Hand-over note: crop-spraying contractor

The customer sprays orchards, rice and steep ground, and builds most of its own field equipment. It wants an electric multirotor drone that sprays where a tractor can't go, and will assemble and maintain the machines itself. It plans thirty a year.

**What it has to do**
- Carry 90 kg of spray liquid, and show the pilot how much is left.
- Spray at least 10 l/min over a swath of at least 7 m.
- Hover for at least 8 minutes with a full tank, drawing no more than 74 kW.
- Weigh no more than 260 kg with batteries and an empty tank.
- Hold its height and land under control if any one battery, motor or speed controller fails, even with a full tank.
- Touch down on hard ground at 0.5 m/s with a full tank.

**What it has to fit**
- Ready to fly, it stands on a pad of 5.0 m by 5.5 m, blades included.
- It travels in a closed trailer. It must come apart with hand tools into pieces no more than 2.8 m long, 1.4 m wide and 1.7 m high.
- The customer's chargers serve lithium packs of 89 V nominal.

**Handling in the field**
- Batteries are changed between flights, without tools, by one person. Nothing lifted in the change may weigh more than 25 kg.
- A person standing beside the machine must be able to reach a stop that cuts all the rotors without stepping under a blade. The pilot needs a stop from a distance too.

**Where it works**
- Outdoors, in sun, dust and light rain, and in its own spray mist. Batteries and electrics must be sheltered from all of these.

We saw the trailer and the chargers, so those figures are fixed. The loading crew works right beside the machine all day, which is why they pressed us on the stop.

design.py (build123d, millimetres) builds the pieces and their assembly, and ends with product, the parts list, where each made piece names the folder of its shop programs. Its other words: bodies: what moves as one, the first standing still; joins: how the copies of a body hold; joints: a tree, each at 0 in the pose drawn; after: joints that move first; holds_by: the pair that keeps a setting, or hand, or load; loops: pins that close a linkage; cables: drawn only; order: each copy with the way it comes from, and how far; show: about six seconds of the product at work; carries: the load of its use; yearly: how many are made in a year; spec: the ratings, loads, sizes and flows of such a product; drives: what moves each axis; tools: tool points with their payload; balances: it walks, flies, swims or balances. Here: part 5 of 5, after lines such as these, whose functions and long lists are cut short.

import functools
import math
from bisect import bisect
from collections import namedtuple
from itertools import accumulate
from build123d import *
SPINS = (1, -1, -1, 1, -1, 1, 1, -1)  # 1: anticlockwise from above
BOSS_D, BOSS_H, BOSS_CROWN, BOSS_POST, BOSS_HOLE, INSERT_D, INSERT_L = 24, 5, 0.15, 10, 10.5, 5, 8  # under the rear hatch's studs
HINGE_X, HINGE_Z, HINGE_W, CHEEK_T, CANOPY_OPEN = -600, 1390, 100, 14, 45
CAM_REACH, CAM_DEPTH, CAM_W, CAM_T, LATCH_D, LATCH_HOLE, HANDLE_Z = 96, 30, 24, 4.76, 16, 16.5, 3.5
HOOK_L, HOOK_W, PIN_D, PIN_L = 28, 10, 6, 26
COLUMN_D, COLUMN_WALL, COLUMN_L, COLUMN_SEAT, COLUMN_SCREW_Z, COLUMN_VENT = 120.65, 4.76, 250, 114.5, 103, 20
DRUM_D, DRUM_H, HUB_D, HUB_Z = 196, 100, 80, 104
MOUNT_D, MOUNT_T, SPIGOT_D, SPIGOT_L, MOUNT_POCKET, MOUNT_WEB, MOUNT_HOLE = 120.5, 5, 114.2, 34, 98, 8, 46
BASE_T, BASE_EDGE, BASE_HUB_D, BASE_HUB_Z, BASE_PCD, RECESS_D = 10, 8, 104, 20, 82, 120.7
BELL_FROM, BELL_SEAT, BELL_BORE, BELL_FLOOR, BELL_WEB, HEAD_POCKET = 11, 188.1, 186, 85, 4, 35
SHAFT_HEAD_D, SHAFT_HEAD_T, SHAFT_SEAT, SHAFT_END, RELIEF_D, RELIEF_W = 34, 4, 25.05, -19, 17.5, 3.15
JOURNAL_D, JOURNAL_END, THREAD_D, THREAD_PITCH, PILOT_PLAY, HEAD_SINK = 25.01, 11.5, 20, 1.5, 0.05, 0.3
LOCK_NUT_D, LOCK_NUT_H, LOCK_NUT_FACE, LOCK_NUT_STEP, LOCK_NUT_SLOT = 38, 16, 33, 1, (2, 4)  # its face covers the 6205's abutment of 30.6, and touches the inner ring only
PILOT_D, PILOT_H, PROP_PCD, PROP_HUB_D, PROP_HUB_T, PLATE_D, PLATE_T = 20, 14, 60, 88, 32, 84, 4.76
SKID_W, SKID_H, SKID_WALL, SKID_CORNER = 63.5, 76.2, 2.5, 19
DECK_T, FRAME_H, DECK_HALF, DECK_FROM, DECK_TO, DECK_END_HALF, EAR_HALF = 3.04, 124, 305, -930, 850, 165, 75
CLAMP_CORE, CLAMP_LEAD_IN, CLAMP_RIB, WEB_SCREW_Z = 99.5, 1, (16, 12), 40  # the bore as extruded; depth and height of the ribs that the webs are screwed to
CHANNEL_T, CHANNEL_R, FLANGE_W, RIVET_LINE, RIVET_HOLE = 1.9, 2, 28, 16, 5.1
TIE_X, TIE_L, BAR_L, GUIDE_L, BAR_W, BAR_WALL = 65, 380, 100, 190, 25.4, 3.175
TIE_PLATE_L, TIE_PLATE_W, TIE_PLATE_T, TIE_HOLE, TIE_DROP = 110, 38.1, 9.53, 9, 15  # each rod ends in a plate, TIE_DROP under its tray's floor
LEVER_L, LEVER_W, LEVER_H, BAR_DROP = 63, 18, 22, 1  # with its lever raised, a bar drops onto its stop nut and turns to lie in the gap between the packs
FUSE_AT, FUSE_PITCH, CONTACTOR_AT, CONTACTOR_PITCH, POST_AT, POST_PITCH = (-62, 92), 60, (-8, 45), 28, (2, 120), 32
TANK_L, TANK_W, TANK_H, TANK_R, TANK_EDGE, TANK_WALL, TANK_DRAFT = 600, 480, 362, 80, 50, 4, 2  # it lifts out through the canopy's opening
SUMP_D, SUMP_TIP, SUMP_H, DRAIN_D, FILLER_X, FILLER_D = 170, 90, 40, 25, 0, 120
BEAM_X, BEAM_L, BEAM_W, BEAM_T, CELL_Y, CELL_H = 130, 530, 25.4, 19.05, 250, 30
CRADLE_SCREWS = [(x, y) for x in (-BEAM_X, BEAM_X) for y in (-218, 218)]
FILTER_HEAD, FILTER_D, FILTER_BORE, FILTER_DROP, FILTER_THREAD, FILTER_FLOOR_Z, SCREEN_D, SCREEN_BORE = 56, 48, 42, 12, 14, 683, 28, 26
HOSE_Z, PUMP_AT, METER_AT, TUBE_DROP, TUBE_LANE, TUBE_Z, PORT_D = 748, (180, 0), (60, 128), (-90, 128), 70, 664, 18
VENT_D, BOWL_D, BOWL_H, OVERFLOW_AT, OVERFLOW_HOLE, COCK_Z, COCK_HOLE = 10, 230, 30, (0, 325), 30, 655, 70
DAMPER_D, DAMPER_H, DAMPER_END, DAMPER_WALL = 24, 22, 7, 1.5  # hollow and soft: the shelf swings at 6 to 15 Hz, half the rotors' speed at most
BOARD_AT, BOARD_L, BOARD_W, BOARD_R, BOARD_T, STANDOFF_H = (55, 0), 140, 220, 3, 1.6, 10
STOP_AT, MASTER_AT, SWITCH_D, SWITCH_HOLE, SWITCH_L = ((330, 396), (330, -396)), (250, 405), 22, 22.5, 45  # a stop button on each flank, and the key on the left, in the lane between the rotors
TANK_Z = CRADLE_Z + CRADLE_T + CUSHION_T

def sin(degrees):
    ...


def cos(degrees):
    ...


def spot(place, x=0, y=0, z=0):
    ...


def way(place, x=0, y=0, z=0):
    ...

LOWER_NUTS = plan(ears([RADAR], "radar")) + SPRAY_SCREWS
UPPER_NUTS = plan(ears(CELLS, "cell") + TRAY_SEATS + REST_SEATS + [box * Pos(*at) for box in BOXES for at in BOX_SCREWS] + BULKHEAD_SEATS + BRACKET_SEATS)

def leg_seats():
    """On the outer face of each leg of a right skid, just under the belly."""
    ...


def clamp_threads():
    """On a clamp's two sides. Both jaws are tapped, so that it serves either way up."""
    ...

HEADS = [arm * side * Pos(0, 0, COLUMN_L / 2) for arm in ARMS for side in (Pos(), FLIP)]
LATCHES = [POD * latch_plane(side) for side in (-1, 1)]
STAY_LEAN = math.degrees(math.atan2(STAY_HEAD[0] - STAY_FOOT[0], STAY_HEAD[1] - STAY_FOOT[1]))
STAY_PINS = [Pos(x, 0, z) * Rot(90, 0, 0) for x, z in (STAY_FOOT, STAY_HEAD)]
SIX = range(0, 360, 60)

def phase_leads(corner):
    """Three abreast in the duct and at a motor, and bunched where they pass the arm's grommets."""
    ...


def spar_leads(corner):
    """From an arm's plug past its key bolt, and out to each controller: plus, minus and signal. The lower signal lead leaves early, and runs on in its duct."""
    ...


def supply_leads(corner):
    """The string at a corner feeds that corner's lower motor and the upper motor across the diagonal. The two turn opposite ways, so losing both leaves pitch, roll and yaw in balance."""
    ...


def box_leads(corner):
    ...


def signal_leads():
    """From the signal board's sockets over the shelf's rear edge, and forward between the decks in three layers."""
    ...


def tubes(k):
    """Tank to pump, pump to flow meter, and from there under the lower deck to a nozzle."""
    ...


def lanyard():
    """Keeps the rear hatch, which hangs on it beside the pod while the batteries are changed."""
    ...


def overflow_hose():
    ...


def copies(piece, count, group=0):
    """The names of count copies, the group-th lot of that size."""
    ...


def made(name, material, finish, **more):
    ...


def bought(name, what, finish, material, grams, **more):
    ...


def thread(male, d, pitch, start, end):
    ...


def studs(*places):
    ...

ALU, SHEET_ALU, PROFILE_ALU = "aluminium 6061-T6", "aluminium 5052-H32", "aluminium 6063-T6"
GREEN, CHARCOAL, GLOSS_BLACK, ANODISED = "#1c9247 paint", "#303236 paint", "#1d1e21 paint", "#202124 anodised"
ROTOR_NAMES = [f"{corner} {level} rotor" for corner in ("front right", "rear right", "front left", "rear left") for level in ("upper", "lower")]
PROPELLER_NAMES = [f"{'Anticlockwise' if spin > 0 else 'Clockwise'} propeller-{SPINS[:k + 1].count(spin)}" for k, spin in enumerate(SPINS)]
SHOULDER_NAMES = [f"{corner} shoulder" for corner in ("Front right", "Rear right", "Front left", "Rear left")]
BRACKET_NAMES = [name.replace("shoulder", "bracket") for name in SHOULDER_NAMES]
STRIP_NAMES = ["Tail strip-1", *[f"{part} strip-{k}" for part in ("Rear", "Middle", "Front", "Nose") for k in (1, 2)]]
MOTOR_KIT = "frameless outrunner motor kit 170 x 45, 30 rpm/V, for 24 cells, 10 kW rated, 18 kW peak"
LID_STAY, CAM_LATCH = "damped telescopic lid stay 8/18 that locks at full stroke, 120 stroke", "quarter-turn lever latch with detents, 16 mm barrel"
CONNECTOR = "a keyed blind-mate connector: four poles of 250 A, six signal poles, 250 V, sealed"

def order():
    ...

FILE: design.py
def joins():
    pairs = lambda a, b, count, how: [[f"{a}-{k + 1}", f"{b}-{k + 1}", how] for k in range(count)]
    pressed = {"Upper deck-1": (("Clamp nut", 28), ("Upper nut", len(UPPER_NUTS)), ("Deck grommet", 1, 1), ("Deck grommet", 1, 2)),
               "Lower deck-1": (("Lower nut", len(LOWER_NUTS)), ("Nozzle nut", 4), ("Tub nut", 6), ("Deck grommet", 1)),
               "Spray tray-1": (("Pump nut", 8), ("Belly hatch nut", 4)), "Avionics shelf-1": (("Standoff", 6), ("Shelf nut", 6)),
               **{f"Switch box-{k + 1}": (("Box grommet", 5, k), ("Twin grommet", 4, k)) for k in (0, 1)}}
    return [
        *[[name, sheet, "press"] for sheet, lots in pressed.items() for lot in lots for name in copies(*lot)], *pairs("Web trim", "Cross web", 3, "press"), *pairs("Rail trim", "Side rail", 2, "press"),
        *pairs("Hatch insert", "Hatch boss", 4, "glue"),
        *[[name, f"{end} web-1", "press"] for k, end in enumerate(("Front", "Rear")) for name in copies("End trim", 2, k)], *[[name, f"Arm socket-{k // 2 + 1}", "press"] for k, name in enumerate(copies("Float bush", 8))],
        *pairs("Phase plug", "Controller", 8, "press"), *pairs("Supply plug", "Controller", 8, "press"),  # their latches are not drawn
        *pairs("Bulkhead", "Battery tray", 2, "weld"), ["Battery rest-1", "Battery tray-2", "weld"],  # TIG fillets of 1.5, along the wings' edges, and in stitches of 30 at 55 along the top of the rear tray's low lip
        *[[f"Skid foot-{k + 1}", f"Skid-{k // 2 + 1}", "weld"] for k in range(4)], *pairs("Column socket", "Column", 4, "weld"),  # TIG, 5356 filler
        *pairs("Spar", "Column socket", 4, "glue"), *pairs("Signal grommet", "Spar", 4, "press"), *pairs("Arm clamp", "Spar", 4, "clamp"),
        *pairs("Spar cap", "Spar", 4, "glue"), *pairs("Lead guide", "Spar", 4, "glue"), *pairs("Box gasket", "Switch box", 2, "glue"),
        *[[name, f"{kind} duct-{k // 2 + 1}", "press"] for kind in ("Lead", "Signal") for k, name in enumerate(copies(f"{kind} bush", 8))],
        *[[name, f"{piece}-{k + 1}", "glue"] for lot, held in enumerate((("Lead duct", "Lower outer skin"), ("Signal duct", "Lower inner skin"))) for k, name in enumerate(copies("Bonding tape", 4, lot)) for piece in held],
        *[[name, f"Spar-{k + 1}", "glue"] for k in range(4) for name in (f"Outer rib-{k + 1}", f"Root rib-{k + 1}", *copies("Joint rib", 2, k), *copies("Saddle", 2, k))],
        *[[f"{half} {part} skin-{k + 1}", rib, "glue"] for k in range(4) for half in ("Upper", "Lower")
          for part, ribs in (("outer", (f"Outer rib-{k + 1}", f"Joint rib-{2 * k + 1}")), ("inner", (f"Joint rib-{2 * k + 2}", f"Root rib-{k + 1}"))) for rib in ribs],
        *pairs("Upper outer skin", "Lower outer skin", 4, "glue"), *pairs("Upper inner skin", "Lower inner skin", 4, "glue"),
        *[[name, f"Spar-{k // 4 + 1}", "press"] for k, name in enumerate(copies("Arm grommet", 16))], *pairs("Motor grommet", "Motor base", 8, "press"),
        *pairs("Stator", "Motor base", 8, "glue"), *pairs("Magnet ring", "Motor bell", 8, "glue"), *pairs("Motor shaft", "Motor bell", 8, "press"),
        *pairs("Fixed cup", "Motor base", 8, "press"), *pairs("Sliding cup", "Motor base", 8, "press"),
        *[[name, shell, "glue"] for name in STRIP_NAMES for shell in ("Tub-1", "Upper shell-1")], ["Upper shell-1", "Tub-1", "glue"],
        *[[f"{name}-1", "Tub-1", "glue"] for name in (*SHOULDER_NAMES, *BRACKET_NAMES, "Right strake", "Left strake")],
        *[[f"{name}-1", "Upper shell-1", "glue"] for name in (*SHOULDER_NAMES[::2], "Canopy seal", "Hatch seal", "Right window", "Left window", "Hinge bracket", "Right backing", "Left backing")],
        *[[f"{hand} antenna seat-1", "Upper shell-1", "glue"] for hand in ("Right", "Left")], ["Lanyard anchor-1", "Rear hatch-1", "glue"], ["Lanyard anchor-2", "Upper shell-1", "glue"],
        *[[name, "Upper shell-1", "glue"] for name in copies("Hatch boss", 4)], *[[name, held, "glue"] for name in copies("Canopy rib", 2) for held in ("Canopy-1", "Gooseneck-1", "Middle bow-1", "Front bow-1")],
        *[[f"{hand} window-1", f"{hand} window seal-1", "glue"] for hand in ("Right", "Left")],
        *[[f"{name}-1", "Canopy-1", "glue"] for name in ("Gooseneck", "Right keeper", "Left keeper", "Middle bow", "Front bow")],
        *[[name, f"{hand} keeper-1", "glue"] for k, hand in enumerate(("Right", "Left")) for name in ("Front bow-1", f"Keeper pin-{k + 1}")],
        *[[name, sheet, "glue"] for k, sheet in enumerate(("Upper deck-1", "Battery tray-2")) for name in copies("Tie plate", 2, k)],
        *[[name, f"Battery tray-{k // 4 + 1}", "glue"] for k, name in enumerate(copies("Battery mat", 8))], *[[name, "Tank cradle-1", "glue"] for name in copies("Tank cushion", 2)],
        *[[name, held, "tie"] for name in copies("Tank strap", 2) for held in ("Tank-1", "Tank cradle-1")],
        ["Tank outlet-1", "Tank-1", "weld"], ["Filler neck-1", "Tank-1", "weld"]]  # spin welds


def pieces():
    screws = {
        **{name: f"RIVET 5x{DECK_T + CHANNEL_T:g}" for name in ("Rivet", "Stiffener rivet")}, "Tab rivet": f"RIVET 5x{2 * CHANNEL_T:g}", "Web screw": "ISO7380 M6x16", "Belly hatch screw": "ISO7380 M5x45", "Tub nut": "CLINCH M5", "Belly hatch nut": "CLINCH M5",
        "Clamp nut": "CLINCH M6", "Clamp bolt": "ISO4762 M6x140", "Skid bolt": "ISO4762 M6x150", "Tub screw": "ISO7380 M5x45",
        "Float screw": "TAPPING 4.2x19", "Plug screw": "TAPPING 2.9x13", "Keeper pin": f"ISO2338 {PIN_D}x{PIN_L}", "Bridge screw": "TAPPING 4.2x13", "Box screw": "ISO7380 M4x16", "Bracket screw": "ISO7380 M4x16",
        "Hinge bolt": "ISO4762 M8x140", "Hinge nut": "ISO7040 M8", "Anchor screw": "ISO7380 M5x20", "Anchor nut": "ISO7040 M5", "Stay bolt": "ISO4762 M6x35", "Stay nut": "ISO7040 M6",
        "Socket bolt": "ISO4762 M6x120", "Socket nut": "ISO7040 M6", "Base screw": "ISO4762 M8x20", "Cradle screw": "ISO7380 M6x16",
        "Beam screw": "ISO7380 M6x30", "Bar stop nut": "ISO7040 M6", "Antenna bolt": "ISO7380 M4x16", "Antenna nut": "ISO10511 M4",
        "Bearing outer ring": "BEARING 6205", "Bearing inner ring": "BEARING 6205", "Tie rod": f"ROD M6x{TIE_L}", "Rod lock nut": "ISO4032 M6", "Link nut": "ISO4032 M8", "Lug nut": "ISO4032 M8",
        "Gear screw": "TAPPING 4.2x13", "Lid screw": "TAPPING 4.2x13", "Standoff": f"STANDOFF M3x{STANDOFF_H}", "Board screw": "ISO4762 M3x6", "Lid bolt": "ISO7380 M4x16", "Lid nut": "ISO10511 M4",
        **{f"{name} screw": "ISO7380 M4x8" for name in ("Tray", "Bulkhead", "Damper")}, **{f"{name} nut": "CLINCH M4" for name in ("Upper", "Lower", "Pump", "Nozzle", "Shelf")},
        **{f"{name} screw": "ISO7380 M4x10" for name in ("Shelf", "Belly", "Pump", "Nozzle", "Spray tray", "Cell", "Cam")}}
    black_screws = {"Controller screw": "TAPPING 4.2x13", "Mount screw": "ISO7380 M6x12", "Hub bolt": "ISO4762 M8x50"}
    six = lambda radius, turn: [(radius * cos(a + turn), radius * sin(a + turn)) for a in SIX]
    radial = COLUMN_SCREW_Z - COLUMN_L / 2
    return {
        **made("Lower deck", ALU, "aluminium"), **made("Upper deck", ALU, "aluminium"), **made("Deck stiffener", SHEET_ALU, "aluminium"), **made("Spray tray", ALU, "aluminium"),
        **made("Cradle beam", ALU, "aluminium", threads=[thread(False, 6, 1, (y, 0, BEAM_T / 2), (y, 0, -BEAM_T / 2)) for _, y in CRADLE_SCREWS[:2]]),
        **made("Side rail", SHEET_ALU, "aluminium"), **made("Cross web", SHEET_ALU, "aluminium"), **made("Front web", SHEET_ALU, "aluminium"), **made("Rear web", SHEET_ALU, "aluminium"),
        **made("Arm clamp", ALU, "aluminium", threads=[thread(False, 6, 1, spot(seat), spot(seat, 0, 0, -CLAMP_RIB[0])) for seat in clamp_threads()]),
        **made("Skid", ALU, GLOSS_BLACK, threads=[thread(False, 5, 0.8, spot(seat), spot(seat, 0, 0, -SKID_WALL)) for seat in leg_seats()]), **made("Skid foot", ALU, GLOSS_BLACK),
        **made("Tub", "ASA", GREEN), **made("Upper shell", "ASA", CHARCOAL), **made("Canopy", "ASA", "#3d4046 paint"), **made("Rear hatch", "ASA", CHARCOAL),
        **{k: v for part in ("Tail", "Rear", "Middle", "Front", "Nose") for k, v in made(f"{part} strip", "PA12", "#4a4c50 plastic").items()},
        **made("Right window", "PC", "#74797e plastic"), **made("Left window", "PC", "#74797e plastic"),
        **{k: v for name in SHOULDER_NAMES for k, v in made(name, "PA12", CHARCOAL).items()}, **made("Right strake", "PA12", "#e8b413 paint"), **made("Left strake", "PA12", "#e8b413 paint"),
        **{k: v for name in ("Hinge bracket", "Gooseneck", "Stay anchor", "Right keeper", "Left keeper", "Right backing", "Left backing", "Hatch boss", "Switch box", "Avionics cover", "Spar cap", "Socket bridge",
                              "Lead guide", "Right antenna seat", "Left antenna seat", *BRACKET_NAMES)
           for k, v in made(name, "PA12", "#4a4c50 plastic").items()},
        **made("Switch lid", "ABS", "black plastic"), **made("Avionics lid", "ABS", "black plastic"),
        **made("Canopy rib", "ABS", "black plastic"), **made("Middle bow", "ABS", "black plastic"), **made("Front bow", "ABS", "black plastic"), **made("Belly hatch", "ABS", GREEN),
        **made("Latch cam", ALU, "aluminium"), **made("Spar", ALU, "aluminium"), **made("Column", ALU, ANODISED), **made("Column socket", ALU, ANODISED),
        **made("Upper outer skin", "ASA", GLOSS_BLACK), **made("Lower outer skin", "ASA", GLOSS_BLACK), **made("Upper inner skin", "ASA", GREEN), **made("Lower inner skin", "ASA", GREEN),
        **made("Outer rib", "ABS", "black plastic"), **made("Joint rib", "ABS", "black plastic"), **made("Root rib", "ABS", "black plastic"), **made("Saddle", "PA12", GLOSS_BLACK),
        **made("Lead duct", PROFILE_ALU, ANODISED), **made("Signal duct", PROFILE_ALU, ANODISED),
        **made("Motor mount", ALU, ANODISED, threads=[thread(False, 6, 1, (*a, radial), (*b, radial)) for a, b in zip(six(SPIGOT_D / 2, 0), six(MOUNT_POCKET / 2, 0))]),
        **made("Motor base", ALU, ANODISED, threads=[thread(False, 8, 1.25, (*at, MOUNT_T), (*at, BASE_HUB_Z)) for at in six(BASE_PCD / 2, 30)]),
        **made("Motor bell", ALU, ANODISED, threads=[thread(False, 8, 1.25, (*at, HUB_Z), (*at, BELL_FLOOR)) for at in six(PROP_PCD / 2, 0)]),
        **made("Motor shaft", "alloy steel 42CrMo4", "zinc steel", threads=[thread(True, THREAD_D, THREAD_PITCH, (0, 0, SHAFT_END), (0, 0, JOURNAL_END - RELIEF_W))]),
        **made("Bearing sleeve", "stainless steel 303", "stainless steel"), **made("Thrust ring", "stainless steel 303", "stainless steel"), **made("Propeller plate", ALU, ANODISED),
        **made("Fixed cup", "steel C45", "blackened steel"), **made("Sliding cup", "steel C45", "blackened steel"), **made("Clamp ring", "stainless steel 303", "stainless steel"),
        **bought("Shaft nut", "bearing lock nut M20 x 1.5, 38 x 16, with a ground face of 33 and three locking pins", "blackened steel", "steel", 100,
                 threads=[thread(False, THREAD_D, THREAD_PITCH, (0, 0, 0), (0, 0, LOCK_NUT_H))]),
        **bought("Wave spring", "wave spring for a bearing seat of 52, free height 5, 250 N at 3", "stainless steel", "stainless spring steel 301", 8),
        **made("Battery tray", SHEET_ALU, "aluminium"), **made("Bulkhead", SHEET_ALU, "aluminium"), **made("Hold-down bar", PROFILE_ALU, "aluminium"), **made("Battery guide", PROFILE_ALU, "aluminium"),
        **made("Tie plate", ALU, "aluminium", threads=[thread(False, 6, 1, (0, 0, TIE_PLATE_T / 2), (0, 0, -TIE_PLATE_T / 2))]),
        **made("Battery rest", SHEET_ALU, "aluminium"), **made("Copper link", "copper", "copper"),
        **made("Avionics shelf", SHEET_ALU, "aluminium"), **made("Signal board", "FR4", "green plastic"),
        **made("Tank", "HDPE", "#e9e6dc plastic"), **made("Tank cradle", SHEET_ALU, "aluminium"),
        **bought("Stator", MOTOR_KIT, "copper", "steel", 2700), **bought("Magnet ring", MOTOR_KIT, "steel", "steel", 1200),
        **{k: v for hand in ("Anticlockwise", "Clockwise") for k, v in bought(f"{hand} propeller", f"carbon propeller 62 x 35 inch, {hand.lower()}", "#2c2e32 paint", "carbon fibre", 780).items()},
        **bought("Controller", "potted field-oriented motor controller 150 V, 160 A rated, 260 A peak, with bus capacitors, surge clamp, sockets and opto-isolated pulse input", ANODISED, "aluminium", 900),
        **bought("Phase plug", "latching plug of three dovetailed single poles, 250 A, 250 V, sealed", "black plastic", "PBT", 60),
        **bought("Supply plug", "latching plug of two dovetailed single poles, 250 A, 250 V, and a signal pole, sealed", "black plastic", "PBT", 45),
        **bought("Battery", "lithium battery module 24S 88.8 V 40 Ah with fuse, protection board and thermistors", "#2f3b52 plastic", "lithium cells", 20000),
        **bought("Fuse", "fuse 125 V 400 A in its holder", "#b7442c plastic", "PBT", 150, threads=studs((-FUSE_PITCH / 2, 0), (FUSE_PITCH / 2, 0))),
        **bought("Contactor", "sealed contactor 500 A 900 V, economiser coil 12 V: 3.8 A for 130 ms, then 2 W", "black plastic", "PBT", 430, threads=studs((0, -CONTACTOR_PITCH / 2), (0, CONTACTOR_PITCH / 2))),
        **bought("Return post", "insulated terminal block with two linked M8 studs", "black plastic", "PBT", 110, threads=studs((-POST_PITCH / 2, 0), (POST_PITCH / 2, 0))), **bought("Cable lug", "tubular crimp lug M8 for 50 mm2", "tin", "copper", 24),
        **bought("Pre-charge module", "pre-charge controller 150 V with fuse and resistor 47 ohm, which closes its contactor once the load is charged", "#c9a23a paint", "aluminium", 45),
        **bought("Tap fuse", "two fuses 125 V 5 A in a holder with a return terminal", "#b7442c plastic", "PBT", 30),
        **bought("Arm plug", f"plug of {CONNECTOR}", "black plastic", "PBT", 220), **bought("Arm socket", f"socket of {CONNECTOR}", "black plastic", "PBT", 240),
        **bought("Float bush", "isolating grommet for a hole of 14, with a flanged steel sleeve of 4.5 bore", "black rubber", "rubber EPDM", 3),
        **bought("Converter", "isolated quarter-brick converter, 43 to 160 V in, 12 V 200 W out, with isolated on/off input", "aluminium", "aluminium", 140),
        **bought("Flight controller", "flight controller with inertial unit and barometer, two supply inputs, 5 V 3 W", "#d9772b paint", "aluminium", 150),
        **bought("Radio", "control and telemetry radio with a switched output, 12 V 3 W", "black plastic", "ABS", 70), **bought("Antenna", "satellite receiver with helix antenna and compass; a pair gives the heading; 12 V 1 W", "white plastic", "ABS", 70),
        **bought("Terrain radar", "terrain radar 24 GHz, 12 V 2 W", "black plastic", "ABS", 110),
        **bought("Stop button", "latching emergency stop switch 22 mm with four break contacts, 12 V 6 A", "red plastic", "PA6", 70, threads=[thread(True, SWITCH_D, 1, (0, 0, -SWITCH_L), (0, 0, -2))]),
        **bought("Master switch", "key switch 22 mm: off, on, and start with spring return; two make contacts each for on and start, 12 V 3 A", "chrome", "zinc", 70, threads=[thread(True, SWITCH_D, 1, (0, 0, -SWITCH_L), (0, 0, -2))]),
        **bought("Switch nut", "panel nut M22 x 1", "brass", "brass", 10, threads=[thread(False, SWITCH_D, 1, (0, 0, 0), (0, 0, 5))]), **bought("Switch washer", "sealing washer 22 x 30", "black rubber", "rubber EPDM", 1),
        **bought("Pump", "brushless diaphragm pump, 70 to 150 V, 90 W, 6 l/min at 3 bar, isolated control", "#26303c plastic", "PP", 480), **bought("Flow meter", "electromagnetic flow meter with shut-off valve, 9 V 3 W", "#3a6ea5 plastic", "PP", 210),
        **bought("Nozzle", "boomless off-centre fan nozzle with anti-drip valve, 6 l/min at 3 bar, 4 m throw", "black plastic", "PP", 60),
        **bought("Load cell", "load cell 200 kg with overload stop and amplifier, 9 V", "stainless steel", "aluminium", 120, threads=[thread(False, 6, 1, (0, 0, CELL_H), (0, 0, CELL_H - 14))]),
        **bought("Tank outlet", "spin-weld filter head with two push-in ports and a valve that shuts when the bowl is off", "black plastic", "HDPE", 90,
                 threads=[thread(False, FILTER_D, 2, *[(0, 0, HOSE_Z - FILTER_DROP - z - TANK_Z + SUMP_H) for z in (FILTER_THREAD, 0)])]),
        **bought("Filter bowl", "filter bowl with O-ring and self-closing drain coupling", "black plastic", "PP", 50,
                 threads=[thread(True, FILTER_D, 2, *[(0, 0, HOSE_Z - FILTER_DROP - z - FILTER_FLOOR_Z) for z in (0, FILTER_THREAD)])]),
        **bought("Filter screen", "filter element 28 x 74, 80 mesh (0.18 mm)", "stainless steel", "stainless steel 316", 12),
        **bought("Filler neck", "spin-weld filler neck with strainer, vent windows, spill bowl and overflow tail", "black plastic", "HDPE", 260, threads=[thread(True, FILLER_D + 6, 4, (0, 0, 28), (0, 0, 8))]),
        **bought("Filler cap", f"tank cap with a breather valve of {VENT_D} bore", "#c0281e plastic", "PP", 100, threads=[thread(False, FILLER_D + 6, 4, (0, 0, 10), (0, 0, 28))]),
        **bought("Tank strap", "lashing strap 38 x 1.5 with cam buckle", "#24262a plastic", "fabric", 200, flexible=True), **bought("Bonding tape", "acrylic foam bonding tape 19 x 1.6", "black rubber", "foam", 7),
        **bought("Tank cushion", "self-adhesive closed-cell foam strip 60 x 15", "black rubber", "foam", 50), **bought("Battery mat", "self-adhesive rubber strip 30 x 4", "black rubber", "rubber EPDM", 25),
        **bought("Box gasket", "self-adhesive foam sealing tape 4.5 x 2.8", "black rubber", "foam", 3),
        **{k: v for lid, grams in (("Canopy", 70), ("Hatch", 35)) for k, v in bought(f"{lid} seal", "self-adhesive hollow foam seal 18 x 5, 40 N a metre when squeezed by 1.5", "black rubber", "foam", grams).items()},
        **{k: v for hand in ("Right", "Left") for k, v in bought(f"{hand} window seal", "glazing strip 14 x 7", "black rubber", "rubber EPDM", 160).items()},
        **{k: v for held in ("Tub", "Belly hatch") for k, v in (bought(f"{held} spacer", "rubber bush 30 x 30 with a steel sleeve of 5.5 bore", "black rubber", "rubber NR", 28)
                                                               | bought(f"{held} washer", "bonded sealing washer 5.3 x 19", "black rubber", "rubber EPDM", 2)).items()},
        **{k: v for place, grams in (("Web", 8), ("End", 5), ("Rail", 2)) for k, v in bought(f"{place} trim", "edge trim for sheet of 2", "black rubber", "rubber EPDM", grams).items()},
        **{k: v for place in ("Deck", "Box") for k, v in bought(f"{place} grommet", "cable grommet for a hole of 18", "black rubber", "rubber EPDM", 1).items()},
        **bought("Twin grommet", "oval sleeve grommet 28 x 16, 13 long", "black rubber", "rubber EPDM", 3),
        **bought("Hatch screw", "captive quarter-turn stud 4 x 12 with a knurled head", "blackened steel", "steel", 6.5, threads=[thread(True, 4, 4, (0, 0, -12), (0, 0, 0))]),
        **bought("Hatch insert", "knurled bond-in receptacle with detent for a quarter-turn stud of 4", "brass", "brass", 0.5, threads=[thread(False, 4, 4, (0, 0, 0), (0, 0, -INSERT_L))]),
        **bought("Hatch retainer", "split retaining ring for a quarter-turn stud of 4", "stainless steel", "stainless steel 304", 0.1), **bought("Lanyard anchor", "bond-on eye with a base of 20", "black plastic", "PA6", 2),
        **bought("Cam lever", "over-centre cam clamping lever 63, M6 with a locking insert, 4 kN", "#c0281e paint", "aluminium", 30, threads=[thread(False, 6, 1, (0, 0, 4), (0, 0, LEVER_H - 2))]),
        **bought("Hatch washer", "bonded sealing washer 4.3 x 14", "black rubber", "rubber EPDM", 0.6), **bought("Cam washer", "wide washer ISO 7093 for M4", "stainless steel", "stainless steel 304", 0.8),
        **bought("Arm grommet", "cable grommet for a hole of 32", "black rubber", "rubber EPDM", 6), **bought("Signal grommet", "cable grommet for a hole of 12", "black rubber", "rubber EPDM", 2),
        **bought("Lead bush", "edge bush for box tube 38.1 x 25.4", "black rubber", "rubber EPDM", 2), **bought("Signal bush", "edge bush for box tube 25.4 x 12.7", "black rubber", "rubber EPDM", 1),
        **bought("Motor grommet", "oval cable grommet 38 x 16", "black rubber", "rubber EPDM", 4),
        **bought("Damper", "hollow damping mount of high-loss silicone 24 x 22, 1.6 N/mm each way, M4 both ends", "#5a5d61 rubber", "silicone", 6, threads=[thread(False, 4, 0.7, (0, 0, 0), (0, 0, 6.5)), thread(False, 4, 0.7, (0, 0, DAMPER_H), (0, 0, DAMPER_H - 6.5))]),
        **bought("Stay rod", LID_STAY, "chrome", "steel", 110), **bought("Stay cylinder", LID_STAY, "black paint", "steel", 130),
        **bought("Latch housing", CAM_LATCH, "black plastic", "PA6", 6, threads=[thread(True, LATCH_D, 1, (0, 0, -18), (0, 0, -3))]),
        **bought("Latch nut", "panel nut M16 x 1", "brass", "brass", 5, threads=[thread(False, LATCH_D, 1, (0, 0, 0), (0, 0, 4))]), **bought("Latch washer", "sealing washer 16 x 24", "black rubber", "rubber EPDM", 0.6),
        **bought("Latch handle", CAM_LATCH, GLOSS_BLACK, "aluminium", 40, threads=[thread(False, 4, 0.7, (0, 0, 0.3 - CAM_DEPTH - CAM_T), (0, 0, 14 - CAM_DEPTH - CAM_T))]),
        "Leg screw": {"bought": "ISO7380 M5x8", "finish": "stainless steel"},
        **{name: {"bought": size} for name, size in screws.items()}, **{name: {"bought": size, "finish": "blackened steel"} for name, size in black_screws.items()}}


TURNING = ("Bearing sleeve", "Thrust ring", "Motor shaft", "Shaft nut", "Motor bell", "Magnet ring", "Propeller plate")
LATCH_NAMES = ("right latch", "left latch")
UNLATCHED = {name: 90 for name in LATCH_NAMES}

product = {
    "name": "Agricultural multirotor",
    "yearly": 30,
    "pieces": pieces(),
    "bodies": {
        "frame": ["Lower deck-1"],  # the rear and belly hatches, the spray tray, the filler cap and the batteries come off for service, and have no joints of their own
        **{name: [*[f"{piece}-{k + 1}" for piece in TURNING], *copies("Bearing inner ring", 2, k), PROPELLER_NAMES[k], *copies("Hub bolt", 6, k)] for k, name in enumerate(ROTOR_NAMES)},
        "canopy": ["Canopy-1", *copies("Canopy rib", 2), "Middle bow-1", "Front bow-1", "Gooseneck-1", "Right keeper-1", "Left keeper-1", *copies("Keeper pin", 2), "Stay bolt-2", "Stay nut-2"],
        "stay rod": ["Stay rod-1"], "stay cylinder": ["Stay cylinder-1"],
        **{name: [f"{piece}-{k + 1}" for piece in ("Latch handle", "Latch cam", "Cam washer", "Cam screw")] for k, name in enumerate(LATCH_NAMES)}},
    # Every screw in a metal thread that has no nylon insert is set in thread-locking compound, which is not listed as a join
    "joins": joins(),
    "joints": [
        *[{"name": name, "type": "hinge", "on": "frame", "moves": name, "at": list(head.position), "axis": [0, 0, spin]} for name, head, spin in zip(ROTOR_NAMES, HEADS, SPINS)],
        *[{"name": name, "type": "hinge", "on": "frame", "moves": name, "at": list(latch.position), "axis": list(way(latch, 0, 0, side)), "range": [0, 90], "holds_by": [f"Latch housing-{k + 1}", f"Latch handle-{k + 1}"]}
          for k, (name, latch, side) in enumerate(zip(LATCH_NAMES, LATCHES, (1, -1)))],
        {"name": "canopy", "type": "hinge", "on": "frame", "moves": "canopy", "at": [HINGE_X, 0, HINGE_Z], "axis": [0, -1, 0], "range": [0, CANOPY_OPEN], "after": UNLATCHED, "holds_by": ["Stay cylinder-1", "Stay rod-1"]},
        {"name": "stay swing", "type": "hinge", "on": "frame", "moves": "stay rod", "at": list(STAY_PINS[0].position), "axis": [0, 1, 0]},
        {"name": "stay stroke", "type": "slide", "on": "stay rod", "moves": "stay cylinder", "at": list(STAY_PINS[1].position), "axis": [sin(STAY_LEAN), 0, cos(STAY_LEAN)]}],
    "loops": [{"between": ["stay cylinder", "canopy"], "at": list(STAY_PINS[1].position), "axis": [0, 1, 0]}],
    # Direct drives, 0.32 N m an ampere. The lower rotor of a pair works in the upper one's wake. At 400 kg a pair hovers at 1800 rpm with 610 + 380 N and 46 and 38 N m;
    # at 2250 rpm it gives 975 + 605 N and takes 75 and 62 N m: 1.6 times the weight, and 1.3 times with one string out.
    "drives": [{"joint": name, "by": [f"Stator-{k + 1}", f"Magnet ring-{k + 1}"], "rated": 50, "peak": 80, "speed": 13800} for k, name in enumerate(ROTOR_NAMES)],
    "tools": [{"on": "Tank-1", "at": [0, 0, TANK_Z + TANK_H / 2], "payload_kg": 90}],
    "balances": True,
    "carries": [{"on": ["Tank cradle-1"], "newtons": 900}],

    # Rails. Four strings of 88.8 V (100.8 V full), each 205 A in hover and 420 A for seconds at peak, insulated from the frame: battery with its own fuse, 50 mm2 leads, 400 A fuse, copper link,
    #   contactor with its pre-charge module, return post. Each string feeds two controllers at opposite corners by 25 mm2 leads, through the arms' connectors. Each controller feeds its motor
    #   by three 25 mm2 phase leads, 145 A in hover and 250 A at peak. All these leads have silicone insulation for 200 C. The motors have no brake and no encoder.
    #   Controllers, converters, pre-charge modules and pumps bear 150 V. Every lead of a motor or controller ends in a plug at the controller.
    # 12 V, 2.9 A, and 17.5 A for the 130 ms in which the coils pull in: two converters of 16.7 A, one in each switch box behind a 5 A tap fuse, joined by diodes on the signal board.
    #   Each has its own lead to its own contact of the master switch. While the rotors are armed the flight controller holds both on as well, each by a line of its own, so that no fault of the key can end a flight.
    #   Each outlet has a fuse of its own: four coils (3 A, slow), four batteries' boards, two antennas, radar, two radios, and the three regulators.
    # 5 V, 0.6 A: two regulators, either of which runs the flight controller. 9 V, 0.8 A: a regulator that limits its current, for all that gets wet: flow meters, load cells and the pumps' controls. Their five-pin plugs fit no 12 V socket.
    # Each controller has its own pulse line from the flight controller; radios, radar and antennas have serial lines. Batteries and spray units are on two separate CAN buses at 125 kbit/s.
    # Each stop button has four contacts, each on a lead and plug of its own. The signal board joins one contact of either button in series with each coil:
    #   pressing either button cuts all eight drives, and both pumps, which take 1 A each through a tap fuse
    #   from behind a contactor. The flight controller reads each contact. Each coil has its own latch, which drops on a stop or on 6 A, and which only the key's start position sets again.
    #   A stop from a distance needs two filtered lines high at once. Each radio raises one, and the flight controller both by its two separate leads: no fault of one lead stops the drives.
    # Spray: sump, filter, pump, flow meter with its valve, nozzle, twice over in push-in tube of 12: 12 l/min in all, over a swath of 8 m. The overflow hose is drawn up to its tail's end
    "cables": [*[lead for k in range(4) for lead in phase_leads(k) + spar_leads(k) + supply_leads(k) + box_leads(k)], *signal_leads(), *tubes(0), *tubes(1), overflow_hose(), lanyard()],
    "order": order(),
    "show": [{"move": UNLATCHED, "seconds": 0.3}, {"move": {"canopy": CANOPY_OPEN}, "seconds": 0.8}, {"move": {"canopy": 0}, "seconds": 0.8}, {"move": {name: 0 for name in LATCH_NAMES}, "seconds": 0.3},
             {"move": {name: 360 for name in ROTOR_NAMES}, "seconds": 1.3}, {"move": {name: 2160 for name in ROTOR_NAMES}, "seconds": 3, "steady": True}],
    "spec": {"grams": 260000, "volts": 89, "watts": 74000},
}
